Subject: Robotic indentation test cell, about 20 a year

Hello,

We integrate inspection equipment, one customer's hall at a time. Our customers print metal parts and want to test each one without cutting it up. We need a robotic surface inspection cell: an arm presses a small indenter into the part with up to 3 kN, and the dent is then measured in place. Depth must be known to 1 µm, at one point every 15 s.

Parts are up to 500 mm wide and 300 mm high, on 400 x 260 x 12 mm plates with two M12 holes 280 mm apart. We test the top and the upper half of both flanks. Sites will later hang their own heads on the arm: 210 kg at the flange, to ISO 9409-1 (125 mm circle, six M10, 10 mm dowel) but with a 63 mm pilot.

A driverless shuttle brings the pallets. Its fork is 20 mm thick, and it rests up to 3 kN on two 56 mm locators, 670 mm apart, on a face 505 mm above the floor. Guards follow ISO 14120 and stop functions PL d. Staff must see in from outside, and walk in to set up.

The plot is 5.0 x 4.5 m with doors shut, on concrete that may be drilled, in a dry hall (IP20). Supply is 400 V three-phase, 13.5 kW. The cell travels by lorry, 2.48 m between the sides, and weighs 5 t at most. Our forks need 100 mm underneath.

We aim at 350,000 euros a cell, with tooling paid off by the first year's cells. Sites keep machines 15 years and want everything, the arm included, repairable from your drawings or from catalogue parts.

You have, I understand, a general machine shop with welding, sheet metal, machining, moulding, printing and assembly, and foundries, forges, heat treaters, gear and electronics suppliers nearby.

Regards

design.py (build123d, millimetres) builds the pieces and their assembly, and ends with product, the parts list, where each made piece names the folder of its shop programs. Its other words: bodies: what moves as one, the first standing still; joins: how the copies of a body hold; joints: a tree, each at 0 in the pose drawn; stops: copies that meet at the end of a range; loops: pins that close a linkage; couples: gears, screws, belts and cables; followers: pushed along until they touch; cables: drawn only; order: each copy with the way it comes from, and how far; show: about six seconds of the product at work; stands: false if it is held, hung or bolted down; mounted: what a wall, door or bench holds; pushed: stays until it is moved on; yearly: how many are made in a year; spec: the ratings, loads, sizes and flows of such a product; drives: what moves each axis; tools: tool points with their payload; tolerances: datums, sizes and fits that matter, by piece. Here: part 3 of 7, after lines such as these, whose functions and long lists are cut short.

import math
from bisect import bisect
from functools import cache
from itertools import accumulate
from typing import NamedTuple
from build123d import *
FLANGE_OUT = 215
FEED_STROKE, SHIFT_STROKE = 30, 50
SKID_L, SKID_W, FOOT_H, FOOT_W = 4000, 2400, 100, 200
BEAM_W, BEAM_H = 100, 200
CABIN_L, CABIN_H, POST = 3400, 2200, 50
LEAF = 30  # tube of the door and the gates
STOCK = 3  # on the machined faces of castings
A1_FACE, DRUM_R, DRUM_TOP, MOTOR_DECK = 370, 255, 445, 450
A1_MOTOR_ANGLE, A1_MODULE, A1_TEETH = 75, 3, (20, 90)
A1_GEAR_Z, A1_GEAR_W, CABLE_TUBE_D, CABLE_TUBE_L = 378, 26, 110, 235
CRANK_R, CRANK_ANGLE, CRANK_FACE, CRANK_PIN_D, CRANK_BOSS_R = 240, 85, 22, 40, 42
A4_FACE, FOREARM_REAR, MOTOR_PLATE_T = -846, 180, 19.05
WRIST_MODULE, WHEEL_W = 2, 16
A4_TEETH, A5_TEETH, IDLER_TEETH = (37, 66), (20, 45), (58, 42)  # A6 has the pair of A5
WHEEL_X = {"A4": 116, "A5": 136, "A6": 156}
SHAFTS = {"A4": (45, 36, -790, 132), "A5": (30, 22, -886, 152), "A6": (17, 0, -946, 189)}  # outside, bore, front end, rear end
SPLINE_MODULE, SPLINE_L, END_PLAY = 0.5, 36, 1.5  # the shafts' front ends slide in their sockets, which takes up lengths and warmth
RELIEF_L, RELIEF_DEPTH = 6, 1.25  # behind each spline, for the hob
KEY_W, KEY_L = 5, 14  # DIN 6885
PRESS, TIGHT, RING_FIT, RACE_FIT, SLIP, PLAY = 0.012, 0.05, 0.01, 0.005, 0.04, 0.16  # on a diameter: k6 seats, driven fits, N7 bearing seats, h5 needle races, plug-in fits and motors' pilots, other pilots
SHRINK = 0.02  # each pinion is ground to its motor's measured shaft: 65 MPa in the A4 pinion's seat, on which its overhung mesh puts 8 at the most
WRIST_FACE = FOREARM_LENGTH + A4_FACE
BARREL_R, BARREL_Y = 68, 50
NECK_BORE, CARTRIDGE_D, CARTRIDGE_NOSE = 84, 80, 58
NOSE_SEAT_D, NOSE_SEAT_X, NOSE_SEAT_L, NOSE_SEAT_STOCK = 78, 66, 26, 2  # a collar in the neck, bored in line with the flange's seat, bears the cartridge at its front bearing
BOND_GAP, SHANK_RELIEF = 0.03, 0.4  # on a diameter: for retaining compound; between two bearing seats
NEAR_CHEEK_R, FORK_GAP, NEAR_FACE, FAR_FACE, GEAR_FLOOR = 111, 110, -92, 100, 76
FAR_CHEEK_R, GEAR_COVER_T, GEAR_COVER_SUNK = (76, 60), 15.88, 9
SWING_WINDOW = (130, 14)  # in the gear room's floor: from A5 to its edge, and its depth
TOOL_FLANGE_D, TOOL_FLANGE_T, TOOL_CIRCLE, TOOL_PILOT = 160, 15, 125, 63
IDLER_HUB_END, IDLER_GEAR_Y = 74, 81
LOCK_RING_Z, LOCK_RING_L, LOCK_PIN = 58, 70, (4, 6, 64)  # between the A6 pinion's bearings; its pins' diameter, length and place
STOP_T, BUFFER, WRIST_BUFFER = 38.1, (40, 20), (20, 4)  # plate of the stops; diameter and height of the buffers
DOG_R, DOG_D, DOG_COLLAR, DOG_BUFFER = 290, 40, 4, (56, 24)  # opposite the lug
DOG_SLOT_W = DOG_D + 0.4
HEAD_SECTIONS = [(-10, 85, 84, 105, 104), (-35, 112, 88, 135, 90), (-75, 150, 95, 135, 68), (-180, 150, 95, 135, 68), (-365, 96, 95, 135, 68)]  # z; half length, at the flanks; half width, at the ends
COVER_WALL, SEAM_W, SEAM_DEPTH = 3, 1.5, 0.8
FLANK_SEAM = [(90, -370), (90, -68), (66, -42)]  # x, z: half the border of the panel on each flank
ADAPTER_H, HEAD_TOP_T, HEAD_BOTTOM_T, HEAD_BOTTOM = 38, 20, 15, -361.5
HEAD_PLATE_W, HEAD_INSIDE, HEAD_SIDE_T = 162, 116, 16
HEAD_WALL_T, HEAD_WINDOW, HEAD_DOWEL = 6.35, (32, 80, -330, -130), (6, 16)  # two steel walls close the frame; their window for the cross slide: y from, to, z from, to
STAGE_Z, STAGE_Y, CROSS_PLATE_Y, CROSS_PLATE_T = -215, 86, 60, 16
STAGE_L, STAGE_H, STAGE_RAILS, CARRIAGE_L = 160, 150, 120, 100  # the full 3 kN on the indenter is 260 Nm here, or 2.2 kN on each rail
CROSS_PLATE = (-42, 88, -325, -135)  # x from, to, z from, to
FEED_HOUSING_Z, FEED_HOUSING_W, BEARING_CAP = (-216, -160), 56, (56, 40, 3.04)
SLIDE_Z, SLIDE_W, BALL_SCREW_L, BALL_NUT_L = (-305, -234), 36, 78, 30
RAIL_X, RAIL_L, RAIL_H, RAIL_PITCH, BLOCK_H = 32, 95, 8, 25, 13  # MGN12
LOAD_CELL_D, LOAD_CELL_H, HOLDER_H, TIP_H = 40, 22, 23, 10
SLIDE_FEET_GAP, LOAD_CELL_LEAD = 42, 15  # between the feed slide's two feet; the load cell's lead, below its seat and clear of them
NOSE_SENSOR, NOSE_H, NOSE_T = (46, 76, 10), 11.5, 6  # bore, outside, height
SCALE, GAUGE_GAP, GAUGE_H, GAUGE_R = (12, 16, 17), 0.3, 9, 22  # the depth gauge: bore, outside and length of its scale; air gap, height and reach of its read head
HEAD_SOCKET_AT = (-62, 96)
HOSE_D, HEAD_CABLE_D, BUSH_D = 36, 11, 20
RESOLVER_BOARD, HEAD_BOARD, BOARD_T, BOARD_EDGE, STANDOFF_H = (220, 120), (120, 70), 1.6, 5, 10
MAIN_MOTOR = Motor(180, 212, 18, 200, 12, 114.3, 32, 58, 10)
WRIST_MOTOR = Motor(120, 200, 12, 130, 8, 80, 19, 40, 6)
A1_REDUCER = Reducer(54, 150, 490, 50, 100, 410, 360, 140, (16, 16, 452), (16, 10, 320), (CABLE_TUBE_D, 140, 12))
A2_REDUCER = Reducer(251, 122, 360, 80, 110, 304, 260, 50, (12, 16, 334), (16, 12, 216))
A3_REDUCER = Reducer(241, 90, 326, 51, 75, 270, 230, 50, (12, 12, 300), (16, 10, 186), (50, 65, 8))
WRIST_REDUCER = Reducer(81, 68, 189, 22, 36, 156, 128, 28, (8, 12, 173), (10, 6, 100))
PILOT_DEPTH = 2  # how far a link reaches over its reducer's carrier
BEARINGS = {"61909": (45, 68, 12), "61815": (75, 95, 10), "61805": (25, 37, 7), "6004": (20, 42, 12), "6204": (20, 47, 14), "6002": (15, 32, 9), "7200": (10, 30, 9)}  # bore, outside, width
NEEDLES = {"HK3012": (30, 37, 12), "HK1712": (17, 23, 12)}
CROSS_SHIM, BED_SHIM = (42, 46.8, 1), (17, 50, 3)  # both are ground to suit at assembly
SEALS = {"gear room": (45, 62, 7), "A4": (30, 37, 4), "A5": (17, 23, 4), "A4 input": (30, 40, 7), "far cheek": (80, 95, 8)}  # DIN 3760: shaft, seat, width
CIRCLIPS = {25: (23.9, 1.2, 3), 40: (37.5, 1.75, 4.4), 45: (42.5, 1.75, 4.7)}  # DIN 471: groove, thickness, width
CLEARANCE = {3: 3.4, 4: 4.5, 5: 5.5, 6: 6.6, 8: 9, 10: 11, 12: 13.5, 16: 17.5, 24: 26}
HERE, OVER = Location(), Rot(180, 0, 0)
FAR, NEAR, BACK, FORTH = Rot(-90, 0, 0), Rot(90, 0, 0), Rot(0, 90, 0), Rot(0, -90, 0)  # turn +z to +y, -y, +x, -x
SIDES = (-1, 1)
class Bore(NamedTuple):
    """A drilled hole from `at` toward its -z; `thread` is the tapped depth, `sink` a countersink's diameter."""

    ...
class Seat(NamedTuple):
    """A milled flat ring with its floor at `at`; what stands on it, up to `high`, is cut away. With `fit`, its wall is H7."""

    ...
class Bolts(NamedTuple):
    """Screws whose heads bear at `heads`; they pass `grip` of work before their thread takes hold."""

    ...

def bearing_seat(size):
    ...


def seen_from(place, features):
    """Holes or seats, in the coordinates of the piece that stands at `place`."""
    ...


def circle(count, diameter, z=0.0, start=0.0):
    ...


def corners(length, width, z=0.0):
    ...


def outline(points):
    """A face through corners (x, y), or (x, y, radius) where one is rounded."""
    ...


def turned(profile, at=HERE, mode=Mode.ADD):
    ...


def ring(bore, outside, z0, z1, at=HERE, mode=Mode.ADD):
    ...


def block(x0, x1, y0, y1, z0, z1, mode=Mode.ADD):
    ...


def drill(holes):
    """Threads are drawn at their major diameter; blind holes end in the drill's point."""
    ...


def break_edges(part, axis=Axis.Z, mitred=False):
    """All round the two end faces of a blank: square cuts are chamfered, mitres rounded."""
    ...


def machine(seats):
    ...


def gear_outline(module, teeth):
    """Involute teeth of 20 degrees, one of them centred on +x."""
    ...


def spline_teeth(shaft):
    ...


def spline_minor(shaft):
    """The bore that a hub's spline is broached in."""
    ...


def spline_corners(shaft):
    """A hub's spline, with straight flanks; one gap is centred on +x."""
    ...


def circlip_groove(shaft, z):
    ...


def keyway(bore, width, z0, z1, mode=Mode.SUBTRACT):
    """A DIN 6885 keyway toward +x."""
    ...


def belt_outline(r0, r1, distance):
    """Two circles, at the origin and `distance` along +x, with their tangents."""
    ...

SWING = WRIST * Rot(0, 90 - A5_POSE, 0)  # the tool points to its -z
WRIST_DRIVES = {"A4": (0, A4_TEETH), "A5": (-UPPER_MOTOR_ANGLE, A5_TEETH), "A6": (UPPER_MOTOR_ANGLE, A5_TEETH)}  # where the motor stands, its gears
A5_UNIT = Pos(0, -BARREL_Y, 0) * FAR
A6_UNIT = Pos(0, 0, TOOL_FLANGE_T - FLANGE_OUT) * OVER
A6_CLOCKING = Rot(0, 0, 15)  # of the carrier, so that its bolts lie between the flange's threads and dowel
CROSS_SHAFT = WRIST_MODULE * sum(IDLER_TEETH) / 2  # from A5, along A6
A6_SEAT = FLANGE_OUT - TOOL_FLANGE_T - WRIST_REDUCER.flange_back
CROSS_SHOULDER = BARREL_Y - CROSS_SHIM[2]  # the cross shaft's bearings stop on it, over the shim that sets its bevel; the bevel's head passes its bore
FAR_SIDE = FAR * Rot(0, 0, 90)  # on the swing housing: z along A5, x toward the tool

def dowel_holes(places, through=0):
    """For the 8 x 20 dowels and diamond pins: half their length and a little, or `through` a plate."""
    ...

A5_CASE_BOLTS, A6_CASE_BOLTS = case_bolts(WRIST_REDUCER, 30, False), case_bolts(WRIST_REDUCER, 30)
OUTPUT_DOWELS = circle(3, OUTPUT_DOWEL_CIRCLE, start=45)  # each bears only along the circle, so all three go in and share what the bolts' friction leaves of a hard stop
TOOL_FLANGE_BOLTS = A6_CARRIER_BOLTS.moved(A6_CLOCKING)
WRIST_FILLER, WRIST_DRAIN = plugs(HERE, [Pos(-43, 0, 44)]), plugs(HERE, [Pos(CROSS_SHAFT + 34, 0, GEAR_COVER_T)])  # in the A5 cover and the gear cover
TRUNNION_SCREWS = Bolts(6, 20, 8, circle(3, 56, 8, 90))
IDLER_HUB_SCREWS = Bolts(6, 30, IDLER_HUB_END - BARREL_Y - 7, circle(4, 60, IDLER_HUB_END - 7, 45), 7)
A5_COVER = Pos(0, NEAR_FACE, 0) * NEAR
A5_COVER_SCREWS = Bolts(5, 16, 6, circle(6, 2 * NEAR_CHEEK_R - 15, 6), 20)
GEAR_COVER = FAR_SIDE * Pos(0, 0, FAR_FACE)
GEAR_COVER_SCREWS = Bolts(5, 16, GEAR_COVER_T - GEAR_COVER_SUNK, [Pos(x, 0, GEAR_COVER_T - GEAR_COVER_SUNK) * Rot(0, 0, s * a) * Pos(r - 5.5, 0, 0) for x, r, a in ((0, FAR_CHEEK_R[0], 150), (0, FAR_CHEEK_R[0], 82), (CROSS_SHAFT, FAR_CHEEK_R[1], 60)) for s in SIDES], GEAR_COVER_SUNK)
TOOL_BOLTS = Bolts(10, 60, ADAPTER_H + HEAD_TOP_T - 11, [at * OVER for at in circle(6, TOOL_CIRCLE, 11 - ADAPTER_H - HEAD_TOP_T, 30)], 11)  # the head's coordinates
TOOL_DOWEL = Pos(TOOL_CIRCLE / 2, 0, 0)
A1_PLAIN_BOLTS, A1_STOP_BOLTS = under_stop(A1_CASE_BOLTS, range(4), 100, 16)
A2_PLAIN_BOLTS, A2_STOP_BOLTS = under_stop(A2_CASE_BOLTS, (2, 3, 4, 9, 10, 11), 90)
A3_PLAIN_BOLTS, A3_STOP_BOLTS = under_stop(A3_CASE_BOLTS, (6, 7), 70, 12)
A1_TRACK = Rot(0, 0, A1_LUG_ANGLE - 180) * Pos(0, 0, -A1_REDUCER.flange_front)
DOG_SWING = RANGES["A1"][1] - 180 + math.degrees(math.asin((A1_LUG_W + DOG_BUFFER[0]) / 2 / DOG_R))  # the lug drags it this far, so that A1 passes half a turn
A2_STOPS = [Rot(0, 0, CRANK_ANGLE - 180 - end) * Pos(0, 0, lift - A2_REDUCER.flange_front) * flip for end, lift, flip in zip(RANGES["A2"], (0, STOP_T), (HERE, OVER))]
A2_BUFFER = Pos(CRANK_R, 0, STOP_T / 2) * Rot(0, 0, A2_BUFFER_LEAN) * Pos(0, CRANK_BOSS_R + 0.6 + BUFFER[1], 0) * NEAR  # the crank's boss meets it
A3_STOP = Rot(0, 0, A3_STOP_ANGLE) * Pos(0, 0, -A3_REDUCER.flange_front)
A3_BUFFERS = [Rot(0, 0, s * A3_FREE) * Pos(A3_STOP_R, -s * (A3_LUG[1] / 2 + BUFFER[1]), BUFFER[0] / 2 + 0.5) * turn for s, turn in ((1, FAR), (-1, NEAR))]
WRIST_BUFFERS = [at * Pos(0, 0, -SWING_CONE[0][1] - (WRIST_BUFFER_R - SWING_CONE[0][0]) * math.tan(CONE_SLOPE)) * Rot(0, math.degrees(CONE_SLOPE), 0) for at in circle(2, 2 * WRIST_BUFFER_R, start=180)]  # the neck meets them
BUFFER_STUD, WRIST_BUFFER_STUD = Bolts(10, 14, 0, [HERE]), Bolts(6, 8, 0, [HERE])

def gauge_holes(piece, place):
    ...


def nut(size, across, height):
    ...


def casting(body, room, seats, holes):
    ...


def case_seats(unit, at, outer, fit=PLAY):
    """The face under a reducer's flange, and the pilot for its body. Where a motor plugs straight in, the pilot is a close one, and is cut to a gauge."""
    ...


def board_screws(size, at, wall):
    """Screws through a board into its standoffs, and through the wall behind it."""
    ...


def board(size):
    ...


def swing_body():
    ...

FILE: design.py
@cache
def swing_room():
    body_r, flange_r, rear = WRIST_REDUCER.body_d / 2 - STOCK, WRIST_REDUCER.flange_d / 2 - 2, FLANGE_OUT - TOOL_FLANGE_T - WRIST_REDUCER.length - 2
    with BuildPart() as near:
        turned([(0, 40), (body_r, 40), (body_r, 75), (flange_r, 75), (flange_r, 130), (0, 130)], NEAR)
    with BuildPart() as part:
        with BuildSketch(Plane(FAR_SIDE * Pos(0, 0, GEAR_FLOOR + 2))):
            add(belt_outline(*(r - 11 for r in FAR_CHEEK_R), CROSS_SHAFT))
        extrude(amount=60)
        with BuildSketch(Plane(FAR_SIDE * Pos(CROSS_SHAFT, 0, GEAR_FLOOR + 2))):  # a window, where the floor would run out thin against the A6 reducer's seat
            Circle(FAR_CHEEK_R[1] - 11)
            with Locations((SWING_WINDOW[0] - CROSS_SHAFT, 0)):
                Rectangle(2 * FAR_CHEEK_R[1], 2 * FAR_CHEEK_R[1], align=(Align.MIN, Align.CENTER), mode=Mode.INTERSECT)
        extrude(amount=-SWING_WINDOW[1])
        ring(0, BEARINGS["61815"][1] - 2 * STOCK, 40, 90, FAR_SIDE)
        ring(0, CROSS_SHIM[0] - 4, 0, 90, FAR_SIDE * Pos(CROSS_SHAFT, 0, 0))
        ring(0, 47, -25, CROSS_SHOULDER - 9, FAR_SIDE * Pos(CROSS_SHAFT, 0, 0))
        turned([(0, CROSS_SHAFT), (23, CROSS_SHAFT), (23, rear), (body_r, rear), (body_r, A6_SEAT + 50), (0, A6_SEAT + 50)], OVER)
    return Compound([near.part, part.part])


SWING_SEATS = [
    Seat(A5_COVER, WRIST_REDUCER.flange_d - 12, 2 * NEAR_CHEEK_R + 4),
    Seat(A5_UNIT * Pos(0, 0, -WRIST_REDUCER.flange_front) * OVER, WRIST_REDUCER.body_d - 10, WRIST_REDUCER.flange_d + 2, -NEAR_FACE - BARREL_Y - WRIST_REDUCER.flange_front),
    Seat(Pos(0, 1 - FORK_GAP / 2, 0) * NEAR, WRIST_REDUCER.body_d - 10, WRIST_REDUCER.body_d + PLAY, 18, True),
    Seat(GEAR_COVER * Pos(44, 0, 0), 0, 250),
    Seat(FAR_SIDE * Pos(0, 0, FORK_GAP / 2 - 1), 80, bearing_seat("61815"), GEAR_FLOOR + 3 - FORK_GAP / 2, True),
    Seat(FAR_SIDE * Pos(CROSS_SHAFT, 0, CROSS_SHOULDER), 0, bearing_seat("6204"), GEAR_FLOOR + 2 - CROSS_SHOULDER, True),
    Seat(FAR_SIDE * Pos(CROSS_SHAFT, 0, CROSS_SHOULDER - 10), 0, CROSS_SHIM[0], 10),
    *case_seats(WRIST_REDUCER, A6_UNIT, 206),
]
SWING_HOLES = [
    *A5_CASE_BOLTS.moved(A5_UNIT).tapped(BARREL_Y + WRIST_REDUCER.flange_front - FORK_GAP / 2),
    *A5_COVER_SCREWS.moved(A5_COVER).tapped(),
    *GEAR_COVER_SCREWS.moved(GEAR_COVER).tapped(),
    *A6_CASE_BOLTS.moved(A6_UNIT).tapped(),
]
SWING_SIDE_HOLES = WRIST_BUFFER_STUD._replace(heads=WRIST_BUFFERS).tapped() + gauge_holes("Swing housing", SWING)


def make_swing_housing():
    return casting(swing_body(), swing_room(), SWING_SEATS, SWING_HOLES + SWING_SIDE_HOLES)


GEAR_COVER_SEATS = [
    *GEAR_COVER_SCREWS.counterbores(),
    *[Seat(Pos(x, 0, BEARINGS["6004"][2]) * OVER, 0, bearing_seat("6004"), BEARINGS["6004"][2], True) for x in (0, CROSS_SHAFT)],
    *[Seat(Pos(x, 0, BEARINGS["6004"][2] + 1) * OVER, 0, 36, 1) for x in (0, CROSS_SHAFT)],
]
GEAR_COVER_HOLES = GEAR_COVER_SCREWS.through() + WRIST_DRAIN.tapped(GEAR_COVER_T)


def make_gear_cover():
    with BuildPart() as part:
        with BuildSketch():
            add(belt_outline(*(r + 1 for r in FAR_CHEEK_R), CROSS_SHAFT))
        extrude(amount=GEAR_COVER_T)
        break_edges(part)
        machine(GEAR_COVER_SEATS)
        drill(GEAR_COVER_HOLES)
    return part.part


# ================================================================ The arm's turned pieces; profiles are (radius, height)
def turned_piece(profile, holes=(), seats=()):
    with BuildPart() as part:
        turned(profile)
        machine(seats)
        drill(holes)
    return part.part


A5_CASE_R, A5_BODY_R, A5_PROUD = WRIST_REDUCER.flange_d / 2 + 1, WRIST_REDUCER.body_d / 2 + 2, BARREL_Y + WRIST_REDUCER.length + NEAR_FACE + 4  # the room under the cover
A5_COVER_PROFILE = [(A5_CASE_R, 0), (NEAR_CHEEK_R, 0), (NEAR_CHEEK_R, 13, 12), (82, 40, 50), (24, 48, 150), (0, 48), (0, A5_PROUD), (A5_BODY_R, A5_PROUD), (A5_BODY_R, 14), (A5_CASE_R, 6)]
A5_COVER_SEATS = [*A5_COVER_SCREWS.counterbores(), Seat(WRIST_FILLER.heads[0], 0, 14, 4)]
A5_COVER_HOLES = A5_COVER_SCREWS.through() + WRIST_FILLER.tapped(14)


def make_a5_cover():
    return turned_piece(A5_COVER_PROFILE, A5_COVER_HOLES, A5_COVER_SEATS)


def flange_profile():
    """From the reducer's output face: the recess for its carrier, and the pilot for the tool."""
    r, recess, pilot, t = TOOL_FLANGE_D / 2, (WRIST_REDUCER.carrier_d + PLAY / 2) / 2, TOOL_PILOT / 2, TOOL_FLANGE_T
    return [(0, 0), (recess, 0), (recess, 0.5 - PILOT_DEPTH), (recess + 0.5, -PILOT_DEPTH), (r - 1, -PILOT_DEPTH), (r, 1 - PILOT_DEPTH), (r, t - 1), (r - 1, t), (pilot + 0.5, t), (pilot, t - 0.5), (pilot, t - 7), (0, t - 7)]


FLANGE_FROM_HEAD = A6_UNIT.inverse() * Pos(0, 0, -FLANGE_OUT)
TOOL_FLANGE_PROFILE = flange_profile()
TOOL_FLANGE_SEATS = TOOL_FLANGE_BOLTS.counterbores()
TOOL_FLANGE_RIM_HOLES = gauge_holes("Tool flange", SWING * A6_UNIT)

TOOL_FLANGE_HOLES = [
    *TOOL_FLANGE_BOLTS.through(),
    *TOOL_BOLTS.moved(FLANGE_FROM_HEAD).tapped(TOOL_FLANGE_T + PILOT_DEPTH),
    Bore(FLANGE_FROM_HEAD * TOOL_DOWEL * OVER, 10, TOOL_FLANGE_T + PILOT_DEPTH, reamed=True),
    *dowel_holes([Pos(0, 0, TOOL_FLANGE_T) * A6_CLOCKING * at for at in OUTPUT_DOWELS], TOOL_FLANGE_T),
]


def make_tool_flange():
    return turned_piece(TOOL_FLANGE_PROFILE, TOOL_FLANGE_HOLES + TOOL_FLANGE_RIM_HOLES, TOOL_FLANGE_SEATS)


def cartridge_profile():
    """It holds the bevel pinions in the neck, and is borne at both ends."""
    r, seat, width, nose, end = CARTRIDGE_D / 2, bearing_seat("61909") / 2, BEARINGS["61909"][2], CARTRIDGE_NOSE, WRIST_FACE
    front, rear = (NOSE_SEAT_D - BOND_GAP) / 2, r - BOND_GAP / 2
    outside = [(front - 1, nose), (front, nose + 2), (front, end - 48), (rear, end - 45), (rear, end - 6), (r + 5, end - 6), (r + 5, end - 0.5), (r + 4.5, end)]
    inside = [(seat + 0.5, end), (seat, end - 0.5), (seat, end - 8 - width), (31, end - 8 - width), (31, nose + width), (seat, nose + width), (seat, nose + 0.5), (seat + 0.5, nose)]
    return outside + inside


PINION_CARTRIDGE_PROFILE = cartridge_profile()


def make_pinion_cartridge():
    return turned_piece(PINION_CARTRIDGE_PROFILE)


FAR_BEARING_Y = IDLER_HUB_END - BEARINGS["61815"][2]


def idler_hub_profile():
    """Journal of the far cheek and track of its seal, with the A6 idler shaft's bearings inside."""
    r, track, seat, face, end = (BEARINGS["61815"][0] + PRESS) / 2, SEALS["far cheek"][0] / 2, bearing_seat("6004") / 2, BARREL_Y, IDLER_HUB_END
    outside = [(23.5, face - 5), (23.98, face - 4.5), (23.98, face), (track, face), (track, FAR_BEARING_Y - 1), (track - 0.6, FAR_BEARING_Y), (r, FAR_BEARING_Y), (r, end - 0.8), (r - 0.8, end)]
    return outside + [(seat + 0.5, end), (seat, end - 0.5), (seat, face), (18, face), (18, face - 5)]


IDLER_HUB_PROFILE = idler_hub_profile()
IDLER_HUB_SEATS, IDLER_HUB_HOLES = IDLER_HUB_SCREWS.counterbores(), IDLER_HUB_SCREWS.through()


def make_idler_hub():
    return turned_piece(IDLER_HUB_PROFILE, IDLER_HUB_HOLES, IDLER_HUB_SEATS)


LOCK_RING_PROFILE = [(r, LOCK_RING_Z + z) for r, z in ((15.5, 0), (18.47, 0), (18.47, LOCK_RING_L), (15.5, LOCK_RING_L))]
LOCK_RING_HOLES = [Bore(at * BACK, LOCK_PIN[0], 3.5) for at in circle(2, BEARINGS["61805"][1], LOCK_PIN[2])]


def make_lock_ring():
    """Pinned in the A5 pinion, it takes the A6 pinion's thrust either way."""
    return turned_piece(LOCK_RING_PROFILE, LOCK_RING_HOLES)


CRANK_CIRCLIP_Z = 41.5  # behind the rod's eye and its shim
CRANK_PIN_PROFILE = [(0, -50), (19, -50), (20 + TIGHT / 2, -48), (20 + TIGHT / 2, 0), (26, 0), (26, 3.5), (19.97, 3.5), (19.97, 47), (19, 48), (0, 48)]
TRUNNION_PIN_PROFILE = [(0, -69.8), (16.5, -69.8), (17.48, -68.8), (17.48, 0), (36, 0), (36, 7), (35, 8), (0, 8)]
TRUNNION_PIN_HOLES = TRUNNION_SCREWS.through()


def make_crank_pin():
    with BuildPart() as part:
        turned(CRANK_PIN_PROFILE)
        circlip_groove(CRANK_PIN_D, CRANK_CIRCLIP_Z)
    return part.part


def make_trunnion_pin():
    return turned_piece(TRUNNION_PIN_PROFILE, TRUNNION_PIN_HOLES)


# ---------------------------------------------------------------- The stops, each in the coordinates of its reducer's flange
def stop_features(bolts, place):
    """Holes and counterbores of the stop that lies at `place`."""
    own = bolts.moved(place.inverse())
    return own.through(-own.sunk, STOP_T - own.sunk), own.counterbores()


def stop_plate(corners, unit, holes, seats=(), slots=()):
    with BuildPart() as part:
        with BuildSketch() as plate:
            add(outline(corners))
            Circle(unit.body_d / 2 + 1, mode=Mode.SUBTRACT)
            for slot in slots:
                add(slot, mode=Mode.SUBTRACT)
        extrude(plate.sketch, STOP_T)
        machine(seats)
        drill(holes)
    return part.part


def beside(buffer_at, along, behind=0):
    """A corner of the face that a buffer stands on."""
    return tuple((buffer_at * Pos(along, 0, -behind)).position)[:2]


A1_TRACK_HOLES, A1_TRACK_SEATS = stop_features(A1_STOP_BOLTS, A1_TRACK)
A2_STOP_HOLES = stop_features(A2_STOP_BOLTS._replace(heads=A2_STOP_BOLTS.heads[:3]), A2_STOPS[0])[0] + BUFFER_STUD.moved(A2_BUFFER).tapped()
A3_STOP_HOLES, A3_STOP_SEATS = stop_features(A3_STOP_BOLTS, A3_STOP)
A3_STOP_EDGE_HOLES = BUFFER_STUD._replace(heads=A3_BUFFERS).tapped()


def make_a1_stop_track():
    half = [(140, 148), (290, 148, 30), (338, 50, 80)]
    with BuildSketch() as slot:
        SlotArc(Edge.make_circle(DOG_R, start_angle=-DOG_SWING, end_angle=DOG_SWING), DOG_SLOT_W)
    return stop_plate([*half, *[(x, -y, *r) for x, y, *r in half[::-1]]], A1_REDUCER, A1_TRACK_HOLES, A1_TRACK_SEATS, [slot.sketch])


def make_a2_stop():
    edge = BUFFER[0] / 2 + 2
    return stop_plate([(140, 14), (182, 14, 6), beside(A2_BUFFER, -edge), beside(A2_BUFFER, edge), (*beside(A2_BUFFER, edge, 30), 10), (84, 162, 8), (68, 134)], A2_REDUCER, A2_STOP_HOLES)


def make_a3_stop():
    half = [beside(A3_BUFFERS[0], -45), beside(A3_BUFFERS[0], BUFFER[0] / 2 + 2), (*beside(A3_BUFFERS[0], BUFFER[0] / 2 + 2, 30), 10)]
    return stop_plate([*half, *[(x, -y, *r) for x, y, *r in half[::-1]]], A3_REDUCER, A3_STOP_HOLES + A3_STOP_EDGE_HOLES, A3_STOP_SEATS)


DOG_CIRCLIP_Z = STOP_T + 1.4  # below the collar, under the track and a shim
DOG_FOOT, DOG_TOP, DOG_SHANK_R = -DOG_CIRCLIP_Z - 6, DOG_COLLAR + DOG_BUFFER[1], DOG_D / 2 - 0.03
A1_DOG_PROFILE = [(0, DOG_FOOT), (DOG_D / 2 - 1, DOG_FOOT), (DOG_SHANK_R, DOG_FOOT + 1), (DOG_SHANK_R, 0), (DOG_BUFFER[0] / 2, 0), (DOG_BUFFER[0] / 2, DOG_COLLAR), (DOG_D / 2, DOG_COLLAR), (DOG_D / 2, DOG_TOP - 1), (DOG_D / 2 - 1, DOG_TOP), (0, DOG_TOP)]


def make_a1_dog():
    """It rides in the track's slot on its collar."""
    with BuildPart() as part:
        turned(A1_DOG_PROFILE)
        circlip_groove(DOG_D, -DOG_CIRCLIP_Z - CIRCLIPS[DOG_D][1] - 0.1)
    return part.part


# ---------------------------------------------------------------- Spur gears: teeth from z = 0, hub above them
# They run at up to 21 m/s, so their flanks are honed to ISO 1328 grade 5 after hardening.
class Gear(NamedTuple):
    module: float
    teeth: int
    width: float
    bore: float
    key: float
    hub_d: float = 0
    length: float = 0
    spline: float = 0  # the shaft's size, if the bore is splined


def gear_blank(g, bore=None):
    r, tip, top = (bore or g.bore) / 2, g.module * (g.teeth + 2) / 2, g.length or g.width
    hub = [(g.hub_d / 2, g.width), (g.hub_d / 2, top - 0.5), (g.hub_d / 2 - 0.5, top)] if g.length else []
    return [(r + 0.5, 0), (tip - 0.5, 0), (tip, 0.5), (tip, g.width - 0.5), (tip - 0.5, g.width), *hub, (r + 0.5, top), (r, top - 0.5), (r, 0.5)]


def gear(g):
    with BuildPart() as part:
        extrude(gear_outline(g.module, g.teeth), g.length or g.width, dir=(0, 0, 1))
        turned(gear_blank(g), mode=Mode.INTERSECT)
        if g.spline:
            extrude(outline(spline_corners(g.spline)), g.width, dir=(0, 0, 1), mode=Mode.SUBTRACT)
        else:
            keyway(g.bore, g.key, 0, g.length or g.width)
    return part.part


def wrist_pinion(axis):
    return Gear(WRIST_MODULE, WRIST_DRIVES[axis][1][0], WHEEL_W, WRIST_MOTOR.shaft - SHRINK, WRIST_MOTOR.key, 32, FOREARM_REAR + MOTOR_PLATE_T - 3 - WHEEL_X[axis])


def wrist_wheel(axis):
    return Gear(WRIST_MODULE, WRIST_DRIVES[axis][1][1], WHEEL_W, spline_minor(SHAFTS[axis][0]) - 0.05, 0, spline=SHAFTS[axis][0])


A1_PINION = Gear(A1_MODULE, A1_TEETH[0], A1_GEAR_W, MAIN_MOTOR.shaft - SHRINK, MAIN_MOTOR.key, 50, MOTOR_DECK - 3 - A1_GEAR_Z)
A1_WHEEL = Gear(A1_MODULE, A1_TEETH[1], A1_GEAR_W, 132 - TIGHT, 10)
A4_PINION, A5_PINION, A6_PINION = map(wrist_pinion, WRIST_DRIVES)
A4_WHEEL, A5_WHEEL, A6_WHEEL = map(wrist_wheel, WRIST_DRIVES)
IDLER_GEAR, CROSS_GEAR = (Gear(WRIST_MODULE, teeth, WHEEL_W, BEARINGS["6004"][0] - PRESS, KEY_W) for teeth in IDLER_TEETH)


def make_a1_pinion():
    return gear(A1_PINION)


def make_a1_wheel():
    return gear(A1_WHEEL)


def make_a4_pinion():
    return gear(A4_PINION)


def make_a5_pinion():
    return gear(A5_PINION)


def make_a6_pinion():
    return gear(A6_PINION)


def make_a4_wheel():
    return gear(A4_WHEEL)


def make_a5_wheel():
    return gear(A5_WHEEL)


def make_a6_wheel():
    return gear(A6_WHEEL)


def make_idler_gear():
    return gear(IDLER_GEAR)


def make_cross_gear():
    return gear(CROSS_GEAR)


# ---------------------------------------------------------------- The three concentric wrist shafts, along z
SHAFT_NEEDLES = {"A4": "HK3012", "A5": "HK1712"}  # in each tube, for the next shaft
SHAFT_THRUSTS = {"A5": "AXK3047", "A6": "AXK1730"}  # in front of each wheel


def shaft_d(axis):
    """A ball bearing is pressed onto the A4 shaft, beside its seal's hardened track; needles run on the other two."""
    return SHAFTS[axis][0] + (PRESS if axis == "A4" else -RACE_FIT)


def splines(axis):
    """From, to: at the front end, and under the wheel."""
    front = SHAFTS[axis][2]
    return [(front, front + SPLINE_L), (WHEEL_X[axis] + RELIEF_L, WHEEL_X[axis] + WHEEL_W)]


def shaft_profile(axis):
    """The outside, from the front. The wheel stops on the cone before its spline's relief."""
    outside, _, front, rear = SHAFTS[axis]
    r, neck, ((_, spline_end), (seat, seat_end)) = shaft_d(axis) / 2, outside / 2 - RELIEF_DEPTH, splines(axis)
    lead_in = [(r - 0.5, front), (r, front + 0.5), (r, spline_end - RELIEF_DEPTH), (neck, spline_end), (neck, spline_end + RELIEF_L), (r, spline_end + RELIEF_L + RELIEF_DEPTH)]
    wheel = [(r, WHEEL_X[axis] - 0.5), (neck, WHEEL_X[axis] - 0.5 + RELIEF_DEPTH), (neck, seat), (r, seat + RELIEF_DEPTH)]
    if rear == seat_end:
        return [*lead_in, *wheel, (r, rear - 0.5), (r - 0.5, rear)]
    journal = (BEARINGS["6002"][0] + PRESS) / 2
    return [*lead_in, *wheel, (r, seat_end - RELIEF_DEPTH), (neck, seat_end), (neck, FOREARM_REAR - 0.25), (journal, FOREARM_REAR), (journal, rear - 0.5), (journal - 0.5, rear)]


def needle_seats(axis):
    """Diameter, from, to; the rear one holds a seal too. The slim A6 shaft is borne at both ends of the A5 tube, or it would whirl below its 2170 rpm."""
    if axis not in SHAFT_NEEDLES:
        return []
    (_, outside, width), (_, _, front, rear) = NEEDLES[SHAFT_NEEDLES[axis]], SHAFTS[axis]
    return [(outside - 0.02, *span) for span in [(rear - width - SEALS[axis][2], rear)] + [(front, front + width)] * (axis == "A5")]


def wrist_shaft(axis):
    outside, bore, front, rear = SHAFTS[axis]
    with BuildPart() as part:
        turned([(bore / 2, front), *shaft_profile(axis), (bore / 2, rear)])
        for seat in needle_seats(axis):
            ring(0, *seat, mode=Mode.SUBTRACT)
        for start, end in splines(axis):
            with BuildSketch(Plane.XY.offset(start)):
                Circle(outside / 2 + 1)
                add(gear_outline(SPLINE_MODULE, spline_teeth(outside)), mode=Mode.SUBTRACT)
            extrude(amount=end - start, mode=Mode.SUBTRACT)
    return part.part


def make_a4_shaft():
    return wrist_shaft("A4")


def make_a5_shaft():
    return wrist_shaft("A5")


def make_a6_shaft():
    return wrist_shaft("A6")


CABLE_TUBE_WALL = 3
CABLE_TUBE_PROFILE = [(CABLE_TUBE_D / 2 - less, z) for less, z in ((CABLE_TUBE_WALL, 0), (1, 0), (0, 3), (0, CABLE_TUBE_L), (CABLE_TUBE_WALL, CABLE_TUBE_L))]


def make_cable_tube():
    """It keeps the harness off A1's input gear, and is the inner wall of A1's grease room."""
    with BuildPart() as part:
        turned(CABLE_TUBE_PROFILE)
    return part.part


IN_TUBE = {"hose": (14, -6, HOSE_D), "A1 power": (18, 26, 13), "A1 resolver": (2, 30, 7), "A2 power": (-12, -28, 13), "A2 resolver": (-26, -14, 7)}  # x, y, diameter


def make_cable_insert():
    """It grips the harness in the tube, so that A1 twists only the loop in the base."""
    with BuildPart() as part:
        with BuildSketch():
            Circle(CABLE_TUBE_D / 2 - CABLE_TUBE_WALL + 0.3)
            for x, y, diameter in IN_TUBE.values():
                with Locations((x, y)):
                    Circle(diameter / 2, mode=Mode.SUBTRACT)
        extrude(amount=25)
    return part.part


# ================================================================ The measuring head
HEAD_TOP = -ADAPTER_H - HEAD_TOP_T  # underside of the top plate
HEAD_OUTSIDE = HEAD_INSIDE + HEAD_SIDE_T
BLOCK_Z, FEED_FRONT, FEED_WING = -272, -26, 11
SLIDE_BACK = CROSS_PLATE_Y - BLOCK_H
OPTICS_X = SHIFT_STROKE
CARRIAGE_X, STAGE_ROWS = SHIFT_STROKE / 2, (-STAGE_RAILS / 2, 0, STAGE_RAILS / 2)
# The arm presses the nose on with 3.5 kN, which the ring sensor behind it reads. The indenter then takes over up to 3 kN of that, so the arm's load and spring stay
# as they are. The closed frame gives 0.05 along the tip and 0.03 across it. Neither that nor the force sensors' travel enters the depth, which a gauge reads
# straight between the indenter's holder and the nose ring. The tip can pass the nose by 7 mm.
NOSE_AT = Pos(0, 0, HEAD_BOTTOM - NOSE_SENSOR[2])
NOSE_FACE, TIP_Z = NOSE_AT.position.Z - NOSE_H, SLIDE_Z[0] - LOAD_CELL_H - HOLDER_H - TIP_H


def facing(side, x, y, z):
    """A place whose +z points to that side of y."""
    return Pos(x, y, z) * (FAR if side > 0 else NEAR)


def side_screws(side, z):
    return Bolts(8, 20, HEAD_SIDE_T - 9, [facing(side, x, side * (HEAD_OUTSIDE - 9), z) for x in (-32, 32)], 9)


TOP_SCREWS = {side: side_screws(side, HEAD_TOP + HEAD_TOP_T / 2) for side in SIDES}
BOTTOM_SCREWS = {side: side_screws(side, HEAD_BOTTOM + HEAD_BOTTOM_T / 2 + 1.5) for side in SIDES}
SHELL_SCREWS = {side: Bolts(4, 12, COVER_WALL, [facing(side, x, side * (HEAD_OUTSIDE + COVER_WALL), z) for x in (-12, 12) for z in (-52, -345)], kind="ISO7380") for side in SIDES}
STAGE_SCREWS = Bolts(6, 20, HEAD_SIDE_T - 7, [facing(1, x, HEAD_OUTSIDE - 7, STAGE_Z + z) for x in (-60, 60) for z in STAGE_ROWS], 7)
CARRIAGE_SCREWS = Bolts(6, 16, CROSS_PLATE_T - 7, [facing(-1, CARRIAGE_X + x, CROSS_PLATE_Y + 7, STAGE_Z + z) for x in (-25, 25) for z in STAGE_ROWS], 7)
FEED_HOUSING_SCREWS = Bolts(5, 80, 70, [facing(-1, x, CROSS_PLATE_Y - 70, z) for x in (-21, 21) for z in (-198, -180)], CROSS_PLATE_Y - FEED_FRONT - 70)
FEED_DOWEL = facing(-1, 0, CROSS_PLATE_Y, -200)  # it takes the indenter's force in shear
BEARING_CAP_AT = Pos(0, 0, FEED_HOUSING_Z[0] - BEARING_CAP[2])
BEARING_CAP_SCREWS = Bolts(4, 10, BEARING_CAP[2], [BEARING_CAP_AT * Pos(s * 22.5, 0, 0) * OVER for s in SIDES], kind="ISO10642")
FEED_MOTOR_SCREWS = Bolts(4, 14, 6, corners(40, 40, FEED_HOUSING_Z[1] + 6))
RAIL_SCREWS = Bolts(3, 10, RAIL_H - 3.5, [facing(-1, s * RAIL_X, CROSS_PLATE_Y - RAIL_H + 3.5, z) for s in SIDES for z in range(CROSS_PLATE[2] + 10, CROSS_PLATE[2] + RAIL_L, RAIL_PITCH)], 3.5)
BLOCK_SCREWS = Bolts(3, 14, FEED_WING, [facing(-1, s * RAIL_X + x, SLIDE_BACK - FEED_WING, BLOCK_Z + z) for s in SIDES for x in (-10, 10) for z in (-7.5, 7.5)])
NUT_SCREWS = Bolts(4, 16, 8, [Pos(0, s * 19, SLIDE_Z[1] + 8) for s in SIDES])
OPTICS_SCREWS = Bolts(4, 20, 10, [facing(-1, OPTICS_X + 28, CROSS_PLATE_Y - 10, z) for z in (-148, -180, -212)])
SENSOR_SCREWS = Bolts(4, 20, HEAD_BOTTOM_T, circle(4, 64, HEAD_BOTTOM + HEAD_BOTTOM_T, 45))
NOSE_SCREWS = Bolts(4, 12, NOSE_T, [NOSE_AT * at * OVER for at in circle(4, 64, -NOSE_T)], kind="ISO10642")
SENSOR_LEAD = Pos(4, -29, HEAD_BOTTOM + HEAD_BOTTOM_T)
GAUGE_AT = NOSE_AT * Rot(0, 0, -90)
GAUGE_SCREWS = Bolts(3, 8, 4, [Pos(16.5, s * 7.3, 4) for s in SIDES])
WALL_TOP_YS, WALL_ZS = (-60, 60), (-95, -185, -245, -315)
HEAD_WALLS = {side: Pos(side * HEAD_PLATE_W / 2 - HEAD_WALL_T * (side < 0), 0, 0) * BACK * Rot(0, 0, 90) for side in SIDES}  # a wall's x and y are the head's y and z
WALL_SPOTS = {  # y, z in each plate's edges: screws, dowels
    "top": ([(y, HEAD_TOP + HEAD_TOP_T / 2) for y in WALL_TOP_YS], []),
    "bottom": ([(y, HEAD_BOTTOM + HEAD_BOTTOM_T / 2) for y in (-95, -40, 40, 95)], [(68, HEAD_BOTTOM + HEAD_BOTTOM_T / 2)]),
    **{side: ([(side * (HEAD_INSIDE + HEAD_SIDE_T / 2), z) for z in WALL_ZS], [(side * (HEAD_INSIDE + HEAD_SIDE_T / 2), -295)]) for side in SIDES},
}


def on_wall(side, spots):
    return [Pos(side * (HEAD_PLATE_W / 2 + HEAD_WALL_T), y, z) * (BACK if side > 0 else FORTH) for y, z in spots]


def wall_screws(side, *plates):
    return Bolts(6, 20, HEAD_WALL_T, [at for name in plates for at in on_wall(side, WALL_SPOTS[name][0])], kind="ISO7380")


def edge_holes(name):
    """In both long edges of a plate of the frame, for the walls."""
    dowels = [Bore(at * Pos(0, 0, -HEAD_WALL_T), HEAD_DOWEL[0], HEAD_DOWEL[1] - HEAD_WALL_T + 2, reamed=True, blind=True) for side in SIDES for at in on_wall(side, WALL_SPOTS[name][1])]
    return [hole for side in SIDES for hole in wall_screws(side, name).tapped()] + dowels


HEAD_BOARD_AT = facing(1, 0, STANDOFF_H - HEAD_INSIDE, -130)
HEAD_BOARD_SCREWS, HEAD_STANDOFF_SCREWS = board_screws(HEAD_BOARD, HEAD_BOARD_AT, 6)
HEAD_STANDOFF_SCREWS = HEAD_STANDOFF_SCREWS._replace(sunk=HEAD_SIDE_T - 6)
HEAD_SOCKET = Pos(*HEAD_SOCKET_AT, -ADAPTER_H)


def adapter_profile():
    """A spigot for the tool flange above, and one for the top plate below."""
    r, pilot = TOOL_FLANGE_D / 2, TOOL_PILOT / 2 - 0.02
    return [(22, -ADAPTER_H - 4), (pilot - 0.5, -ADAPTER_H - 4), (pilot, -ADAPTER_H - 3.5), (pilot, -ADAPTER_H), (r - 1, -ADAPTER_H), (r, 1 - ADAPTER_H), (r, -1), (r - 1, 0), (pilot, 0), (pilot, 5), (pilot - 1, 6), (22, 6)]


HEAD_ADAPTER_PROFILE = adapter_profile()
HEAD_ADAPTER_HOLES = TOOL_BOLTS.through(HEAD_TOP_T - 11) + [Bore(TOOL_DOWEL, 10, 14, reamed=True, blind=True)]


def make_head_adapter():
    return turned_piece(HEAD_ADAPTER_PROFILE, HEAD_ADAPTER_HOLES)


def flat_bar(x0, x1, y0, y1, z0, z1, seats, holes):
    with BuildPart() as part:
        block(x0, x1, y0, y1, z0, z1)
        machine(seats)
        drill(holes)
    return part.part


HEAD_TOP_SEATS = [*TOOL_BOLTS.counterbores(), Seat(Pos(0, 0, -ADAPTER_H - 5), 0, TOOL_PILOT, 5, True)]
HEAD_TOP_HOLES = [*TOOL_BOLTS.through(end=HEAD_TOP_T - 11), Bore(HEAD_SOCKET, 20, HEAD_TOP_T, HEAD_TOP_T), *[hole for side in SIDES for hole in TOP_SCREWS[side].tapped()], *edge_holes("top")]


def make_head_top_plate():
    return flat_bar(-HEAD_PLATE_W / 2, HEAD_PLATE_W / 2, -HEAD_INSIDE, HEAD_INSIDE, HEAD_TOP, -ADAPTER_H, HEAD_TOP_SEATS, HEAD_TOP_HOLES)


HEAD_BOTTOM_SEATS = [Seat(Pos(x, y, HEAD_BOTTOM - 0.5), 0, d, HEAD_BOTTOM_T + 0.5) for x, y, d in ((0, 0, LOAD_CELL_D + 6), (-SHIFT_STROKE / 2, 0, 32), (-SHIFT_STROKE + 3, 0, 32), (0, -24, 24))]  # ways of the indenter and of two leads
HEAD_BOTTOM_HOLES = [*SENSOR_SCREWS.through(), *[hole for side in SIDES for hole in BOTTOM_SCREWS[side].tapped()], *edge_holes("bottom")]


def make_head_bottom_plate():
    return flat_bar(-HEAD_PLATE_W / 2, HEAD_PLATE_W / 2, -HEAD_INSIDE, HEAD_INSIDE, HEAD_BOTTOM, HEAD_BOTTOM + HEAD_BOTTOM_T, HEAD_BOTTOM_SEATS, HEAD_BOTTOM_HOLES)


HEAD_SIDE_SCREWS = {side: (TOP_SCREWS[side], BOTTOM_SCREWS[side], STAGE_SCREWS if side > 0 else HEAD_STANDOFF_SCREWS) for side in SIDES}
HEAD_SIDE_SEATS = {side: [seat for bolts in HEAD_SIDE_SCREWS[side] for seat in bolts.counterbores()] for side in SIDES}
HEAD_SIDE_HOLES = {side: [hole for bolts in HEAD_SIDE_SCREWS[side] for hole in bolts.through()] + SHELL_SCREWS[side].tapped(HEAD_SIDE_T) + edge_holes(side) for side in SIDES}


def head_side(side):
    return flat_bar(-HEAD_PLATE_W / 2, HEAD_PLATE_W / 2, side * HEAD_INSIDE, side * HEAD_OUTSIDE, HEAD_BOTTOM, -ADAPTER_H, HEAD_SIDE_SEATS[side], HEAD_SIDE_HOLES[side])


def make_head_front_plate():
    return head_side(-1)


def make_head_back_plate():
    return head_side(1)


WALL_DOWELS = {side: [at for _, spots in WALL_SPOTS.values() for at in on_wall(side, spots)] for side in SIDES}
HEAD_WALL_HOLES = seen_from(HEAD_WALLS[1], wall_screws(1, *WALL_SPOTS).through() + [Bore(at, HEAD_DOWEL[0], HEAD_WALL_T, reamed=True) for at in WALL_DOWELS[1]])


def head_window():
    y0, y1, z0, z1 = HEAD_WINDOW
    return outline([(y0, z0, 4), (y1, z0, 4), (y1, z1, 4), (y0, z1, 4)])


def make_head_wall():
    """Screwed and dowelled to the plates' edges, it takes the indenter's moment in shear, and keeps it off their corners."""
    with BuildPart() as part:
        with BuildSketch():
            with Locations((0, (HEAD_BOTTOM - ADAPTER_H) / 2)):
                RectangleRounded(2 * HEAD_OUTSIDE - 1, -HEAD_BOTTOM - ADAPTER_H, 12)
            add(head_window(), mode=Mode.SUBTRACT)
        extrude(amount=HEAD_WALL_T)
        drill(HEAD_WALL_HOLES)
    return part.part


CROSS_PLATE_SEATS = CARRIAGE_SCREWS.counterbores()
CROSS_PLATE_HOLES = [Bore(FEED_DOWEL, 8, CROSS_PLATE_T, reamed=True), *CARRIAGE_SCREWS.through()] + [hole for bolts in (FEED_HOUSING_SCREWS, RAIL_SCREWS, OPTICS_SCREWS) for hole in bolts.tapped(0 if bolts is RAIL_SCREWS else CROSS_PLATE_T)]


def make_cross_plate():
    x0, x1, z0, z1 = CROSS_PLATE
    return flat_bar(x0, x1, CROSS_PLATE_Y, CROSS_PLATE_Y + CROSS_PLATE_T, z0, z1, CROSS_PLATE_SEATS, CROSS_PLATE_HOLES)


FEED_HOUSING_SEATS = [
    Seat(Pos(0, 0, FEED_HOUSING_Z[0] + 18) * OVER, 0, bearing_seat("7200"), 18, True),
    Seat(Pos(0, 0, FEED_HOUSING_Z[1] + 0.5) * OVER, 0, 25, FEED_HOUSING_Z[1] - FEED_HOUSING_Z[0] - 17.5, True),
    *FEED_HOUSING_SCREWS.counterbores(),
]
FEED_HOUSING_END_HOLES = FEED_MOTOR_SCREWS.tapped() + BEARING_CAP_SCREWS.tapped()
FEED_HOUSING_SIDE_HOLES = [
    *FEED_HOUSING_SCREWS.through(end=36),  # drilled from both sides
    *[Bore(at * Pos(0, 0, -FEED_HOUSING_SCREWS.grip) * OVER, CLEARANCE[5], 36) for at in FEED_HOUSING_SCREWS.heads],
    Bore(FEED_DOWEL * OVER, 8, 13, reamed=True, blind=True),
    *[Bore(facing(-1, 7.5, FEED_FRONT, FEED_HOUSING_Z[1] - down), 5, 20) for down in (11, 27)],  # for the key of the coupling's two clamp screws
]
BEARING_CAP_HOLES = seen_from(BEARING_CAP_AT, BEARING_CAP_SCREWS.through())


def make_feed_housing():
    return flat_bar(-FEED_HOUSING_W / 2, FEED_HOUSING_W / 2, FEED_FRONT, CROSS_PLATE_Y, *FEED_HOUSING_Z, FEED_HOUSING_SEATS, FEED_HOUSING_END_HOLES + FEED_HOUSING_SIDE_HOLES)


def make_bearing_cap():
    """A fork that keeps the ball screw's two bearings in the housing."""
    length, width, thickness = BEARING_CAP
    with BuildPart() as part:
        with BuildSketch():
            RectangleRounded(length, width, 3)
            with Locations((0, -width / 2)):
                SlotCenterToCenter(width, 26, rotation=90, mode=Mode.SUBTRACT)
        extrude(amount=thickness)
        drill(BEARING_CAP_HOLES)
    return part.part


SLIDE_WING = RAIL_X + 14
SLIDE_OUTLINE = [(-SLIDE_WING, SLIDE_BACK), (-SLIDE_WING, SLIDE_BACK - FEED_WING), (-SLIDE_W / 2, SLIDE_BACK - FEED_WING), (-SLIDE_W / 2, FEED_FRONT)]
SLIDE_FEET_Z = HEAD_BOTTOM + HEAD_BOTTOM_T + FEED_STROKE  # a foot on each side of the load cell lands on the bottom plate and ends the feed
SLIDE_FEET_Y = ((FEED_FRONT, -SLIDE_FEET_GAP / 2), (SLIDE_FEET_GAP / 2, SLIDE_BACK - FEED_WING))
FEED_SLIDE_SEATS = [Seat(Pos(0, 0, SLIDE_Z[0] + 10), 0, 28, SLIDE_Z[1] - SLIDE_Z[0] - 10)]
FEED_SLIDE_HOLES = [*BLOCK_SCREWS.through(), *NUT_SCREWS.tapped(), Bore(Pos(0, 0, SLIDE_Z[0]) * OVER, 8, 10, 10)]


def make_feed_slide():
    with BuildPart() as part:
        with BuildSketch(Plane.XY.offset(SLIDE_Z[0])):
            add(outline([*SLIDE_OUTLINE, *[(-x, y) for x, y in SLIDE_OUTLINE[::-1]]]))
        extrude(amount=SLIDE_Z[1] - SLIDE_Z[0])
        for y0, y1 in SLIDE_FEET_Y:
            block(-SLIDE_W / 2, SLIDE_W / 2, y0, y1, SLIDE_FEET_Z, SLIDE_Z[0])
        machine(FEED_SLIDE_SEATS)
        drill(FEED_SLIDE_HOLES)
    return part.part


SCALE_Z, SCALE_SEAT_R = 1, (SCALE[0] - BOND_GAP) / 2  # on the holder
INDENTER_HOLDER_PROFILE = [(0, 0), (SCALE_SEAT_R - 0.5, 0), (SCALE_SEAT_R, 0.5), (SCALE_SEAT_R, SCALE_Z + SCALE[2]), (7.5, SCALE_Z + SCALE[2]), (7.5, HOLDER_H - 0.5), (7, HOLDER_H), (0, HOLDER_H)]
INDENTER_HOLDER_HOLES = [Bore(OVER, 4, 7, 5.5, blind=True), Bore(Pos(0, 0, HOLDER_H), 6, 10, 8, blind=True)]
NOSE_RING_PROFILE = [(14, -NOSE_H), (17, -NOSE_H), (26, -NOSE_T), (37.5, -NOSE_T), (38, 0.5 - NOSE_T), (38, 0), (14, 0)]
NOSE_RING_HOLES = seen_from(NOSE_AT, NOSE_SCREWS.through() + GAUGE_SCREWS.moved(GAUGE_AT).tapped())


def make_indenter_holder():
    return turned_piece(INDENTER_HOLDER_PROFILE, INDENTER_HOLDER_HOLES)


def make_nose_ring():
    return turned_piece(NOSE_RING_PROFILE, NOSE_RING_HOLES)


def head_hull(wall=0.0):
    sections = []
    for k, (z, length, flank, width, end) in enumerate(HEAD_SECTIONS):
        z += wall * (-1, -0.5, -0.4, 0, 1)[k]
        quarter = [(length - 1.1 * wall, end - 0.4 * wall), (flank - 0.5 * wall, width - wall)] if k else [(length - 0.4 * wall, end - 0.5 * wall), (flank - 0.4 * wall, width - 0.5 * wall)]
        half = [*quarter, *[(-x, y) for x, y in quarter[::-1]]]
        sections.append(Wire.make_polygon([(x, y, z) for x, y in (*half, *[(-x, -y) for x, y in half])]))
    return Solid.make_loft(sections, ruled=True)


@cache
def head_seams():
    """The belt line, and the border of each flank's panel."""
    border, belt = outline([*FLANK_SEAM, *[(-x, z) for x, z in FLANK_SEAM[::-1]]]), HEAD_SECTIONS[3][0]
    with BuildPart() as part:
        block(-200, 200, -200, 200, belt, belt + SEAM_W)
        add(head_hull(SEAM_DEPTH), mode=Mode.SUBTRACT)
        for s in SIDES:
            with BuildSketch(Plane.XZ.offset(s * HEAD_SECTIONS[3][3])):
                add(border)
                offset(border, -SEAM_W, mode=Mode.SUBTRACT)
            extrude(amount=SEAM_DEPTH - 0.1, both=True)
    return part.part


def head_shell(side):
    """One half of the faceted cover; the halves meet in an upright seam."""
    with BuildPart() as part:
        add(head_hull())
        add(head_hull(COVER_WALL), mode=Mode.SUBTRACT)
        add(head_seams(), mode=Mode.SUBTRACT)
        block(side * 0.25, side * 200, -200, 200, -400, 0, Mode.INTERSECT)
        ring(0, TOOL_FLANGE_D + 1.5, -20, 0, mode=Mode.SUBTRACT)
        ring(0, 78, -400, HEAD_BOTTOM + 2, mode=Mode.SUBTRACT)
        drill([hole for bolts in SHELL_SCREWS.values() for hole in bolts.through() if hole.at.position.X * side > 0])
        if side < 0:
            ring(0, 28, 0, 40, HEAD_SOCKET, Mode.SUBTRACT)
            with Locations(*[(-135, 0, z) for z in (-222, -232, -242, -252)]):  # air inlet
                Box(40, 36, 5, mode=Mode.SUBTRACT)
    return part.part


def make_head_shell_left():
    return head_shell(-1)

def make_head_shell_right():
    return head_shell(1)


def make_head_board():
    return board(HEAD_BOARD)


# ---------------------------------------------------------------- Bought parts of the head
SHIFT_CARRIAGE_HOLES, SHIFT_STAGE_HOLES = CARRIAGE_SCREWS.tapped(STAGE_Y - CROSS_PLATE_Y - CROSS_PLATE_T), STAGE_SCREWS.tapped()
GUIDE_BLOCK_HOLES = [Bore(facing(-1, x, SLIDE_BACK, BLOCK_Z + z), 3, 3.5, 3.5) for x in (-10, 10) for z in (-7.5, 7.5)]


def make_shift_stage():
    """Its two rails and their blocks are drawn as grooves and tongues"""
    top = STAGE_Z + STAGE_H / 2
    with BuildPart() as part:
        block(-STAGE_L / 2, STAGE_L / 2, STAGE_Y + 0.1, HEAD_INSIDE, top - STAGE_H, top)
        block(-STAGE_L / 2, 10, STAGE_Y + 2, HEAD_INSIDE, top, top + 28)  # its servo motor
        for z in STAGE_ROWS[::2]:
            block(-CARRIAGE_X - 46, CARRIAGE_X + 46, STAGE_Y, STAGE_Y + 10.1, STAGE_Z + z - 7.55, STAGE_Z + z + 7.55, Mode.SUBTRACT)
        drill(SHIFT_STAGE_HOLES)
    return part.part


def make_shift_carriage():
    with BuildPart() as part:
        block(CARRIAGE_X - CARRIAGE_L / 2, CARRIAGE_X + CARRIAGE_L / 2, CROSS_PLATE_Y + CROSS_PLATE_T, STAGE_Y, STAGE_Z - STAGE_H / 2, STAGE_Z + STAGE_H / 2)
        for z in STAGE_ROWS[::2]:
            block(CARRIAGE_X - 45, CARRIAGE_X + 45, STAGE_Y, STAGE_Y + 10, STAGE_Z + z - 7.5, STAGE_Z + z + 7.5)
        drill(SHIFT_CARRIAGE_HOLES)
    return part.part


def make_guide_rail():
    with BuildPart() as part:
        block(-6, 6, CROSS_PLATE_Y - RAIL_H, CROSS_PLATE_Y, CROSS_PLATE[2], CROSS_PLATE[2] + RAIL_L)
        screws = RAIL_SCREWS._replace(heads=RAIL_SCREWS.heads[4:]).moved(Pos(-RAIL_X, 0, 0))
        machine([seat._replace(outer=6) for seat in screws.counterbores()])
        drill(screws.through())
    return part.part


def make_guide_block():
    with BuildPart() as part:
        block(-13.5, 13.5, SLIDE_BACK, CROSS_PLATE_Y - 3, BLOCK_Z - 17.5, BLOCK_Z + 17.5)
        block(-6.03, 6.03, CROSS_PLATE_Y - RAIL_H - 0.03, CROSS_PLATE_Y, -400, 0, Mode.SUBTRACT)
        drill(GUIDE_BLOCK_HOLES)
    return part.part


def make_feed_motor():
    z = FEED_HOUSING_Z[1]
    with BuildPart() as part:
        block(-25, 25, -25, 25, z, z + 6)
        ring(0, 24.96, z - 2, z)
        ring(0, 42, z, z + 42)  # planetary stage
        with BuildSketch(Plane.XY.offset(z + 42)) as body:
            Rectangle(40, 40)
            chamfer(body.vertices(), 7)
        extrude(amount=56)
        ring(0, 10.06, z - 2, z + 30, mode=Mode.SUBTRACT)
        drill(FEED_MOTOR_SCREWS.through())
    return part.part


def make_feed_motor_shaft():
    with BuildPart() as part:
        ring(0, 10, FEED_HOUSING_Z[1] - 18, FEED_HOUSING_Z[1] + 29.9)
    return part.part


def make_feed_coupling():
    with BuildPart() as part:
        ring(10, 22, FEED_HOUSING_Z[1] - 32, FEED_HOUSING_Z[1] - 6)
    return part.part


def make_ball_screw():
    z = FEED_HOUSING_Z[0]
    with BuildPart() as part:
        turned([(0, z - BALL_SCREW_L), (8, z - BALL_SCREW_L), (8, z), (5, z), (5, FEED_HOUSING_Z[1] - 20), (0, FEED_HOUSING_Z[1] - 20)])
    return part.part


BEARING_NUT_Z = FEED_HOUSING_Z[0] + 2 * BEARINGS["7200"][2]


def make_bearing_nut():
    return nut(10, 16, 5)


def make_ball_nut():
    with BuildPart() as part:
        with BuildSketch(Plane.XY.offset(SLIDE_Z[1])):
            Circle(24)
            Rectangle(32, 60, mode=Mode.INTERSECT)
        extrude(amount=NUT_SCREWS.grip)
        ring(0, 27.96, SLIDE_Z[1] - BALL_NUT_L, SLIDE_Z[1])
        ring(0, 16.06, -400, 0, mode=Mode.SUBTRACT)
        drill(NUT_SCREWS.through())
    return part.part


def make_load_cell():
    """A stud at each end: M8 into the slide, M6 for the indenter's holder."""
    with BuildPart() as part:
        turned([(0, -LOAD_CELL_H - 6), (3, -LOAD_CELL_H - 6), (3, -LOAD_CELL_H), (9, -LOAD_CELL_H), (9, 2 - LOAD_CELL_H), (LOAD_CELL_D / 2, 2 - LOAD_CELL_H), (LOAD_CELL_D / 2, 0), (4, 0), (4, 9), (0, 9)])
    return part.part


NOSE_SENSOR_HOLES = [hole for bolts in (SENSOR_SCREWS, NOSE_SCREWS) for hole in seen_from(NOSE_AT, bolts.tapped(NOSE_SENSOR[2]))]


def make_nose_sensor():
    """Four beams bend between the screws from above and those from below; they aren't drawn"""
    bore, outside, height = NOSE_SENSOR
    with BuildPart() as part:
        ring(bore, outside, 0, height)
        drill(NOSE_SENSOR_HOLES)
    return part.part


def make_depth_scale():
    """It is magnetised in rings, so it reads alike however the holder is screwed on."""
    with BuildPart() as part:
        ring(*SCALE[:2], 0, SCALE[2])
    return part.part


def make_depth_gauge():
    """The read head. It stands on the nose ring, under the way of the shifting tip and beside the optics' light; it reads the last 12 mm of the feed."""
    with BuildPart() as part:
        block(12, GAUGE_R, -11, 11, 0, GAUGE_SCREWS.grip)
        block(SCALE[1] / 2 + GAUGE_GAP, GAUGE_R, -4, 4, 0, GAUGE_H)
        ring(0, 2 * GAUGE_R, 0, GAUGE_H, mode=Mode.INTERSECT)
        drill(GAUGE_SCREWS.through())
    return part.part


def make_indenter():
    with BuildPart() as part:
        turned([(0, -TIP_H), (0.3, 0.1 - TIP_H), (3.2, 1.8 - TIP_H), (3.2, 0), (2, 0), (2, 4.5), (0, 4.5)])
    return part.part


def make_interferometer():
    with BuildPart() as part:
        block(OPTICS_X - 20, OPTICS_X + 20, -30, CROSS_PLATE_Y, -226, -85)
        block(OPTICS_X + 20, OPTICS_X + 36, CROSS_PLATE_Y - 10, CROSS_PLATE_Y, -222, -138)
        turned([(0, -342), (9, -342), (14, -332), (14, -296), (19, -296), (19, -226), (0, -226)], Pos(OPTICS_X, 0, 0))  # focus scanner and objective
        drill(OPTICS_SCREWS.through())
    return part.part


def make_head_socket():
    with BuildPart() as part:
        turned([(0, -16), (10, -16), (10, 0), (13, 0), (13, 62, 8), (0, 62)])
        ring(0, 22, 0, 30, Pos(0, 0, 48) * FAR)
    return part.part


# ================================================================ The cell
class Tube(NamedTuple):
    w: float
    h: float
    wall: float
    r: float


class Member(NamedTuple):
    """A sawn length of tube along its own x, and where its copies stand."""

    tube: Tube
    length: float
    places: list
    holes: list
    mitre: float


BEAM_TUBE, FOOT_TUBE, POST_TUBE, LEAF_TUBE = Tube(BEAM_W, BEAM_H, 6, 10), Tube(FOOT_W, FOOT_W, 8, 12), Tube(POST, POST, 2, 3), Tube(LEAF, LEAF, 2, 3)
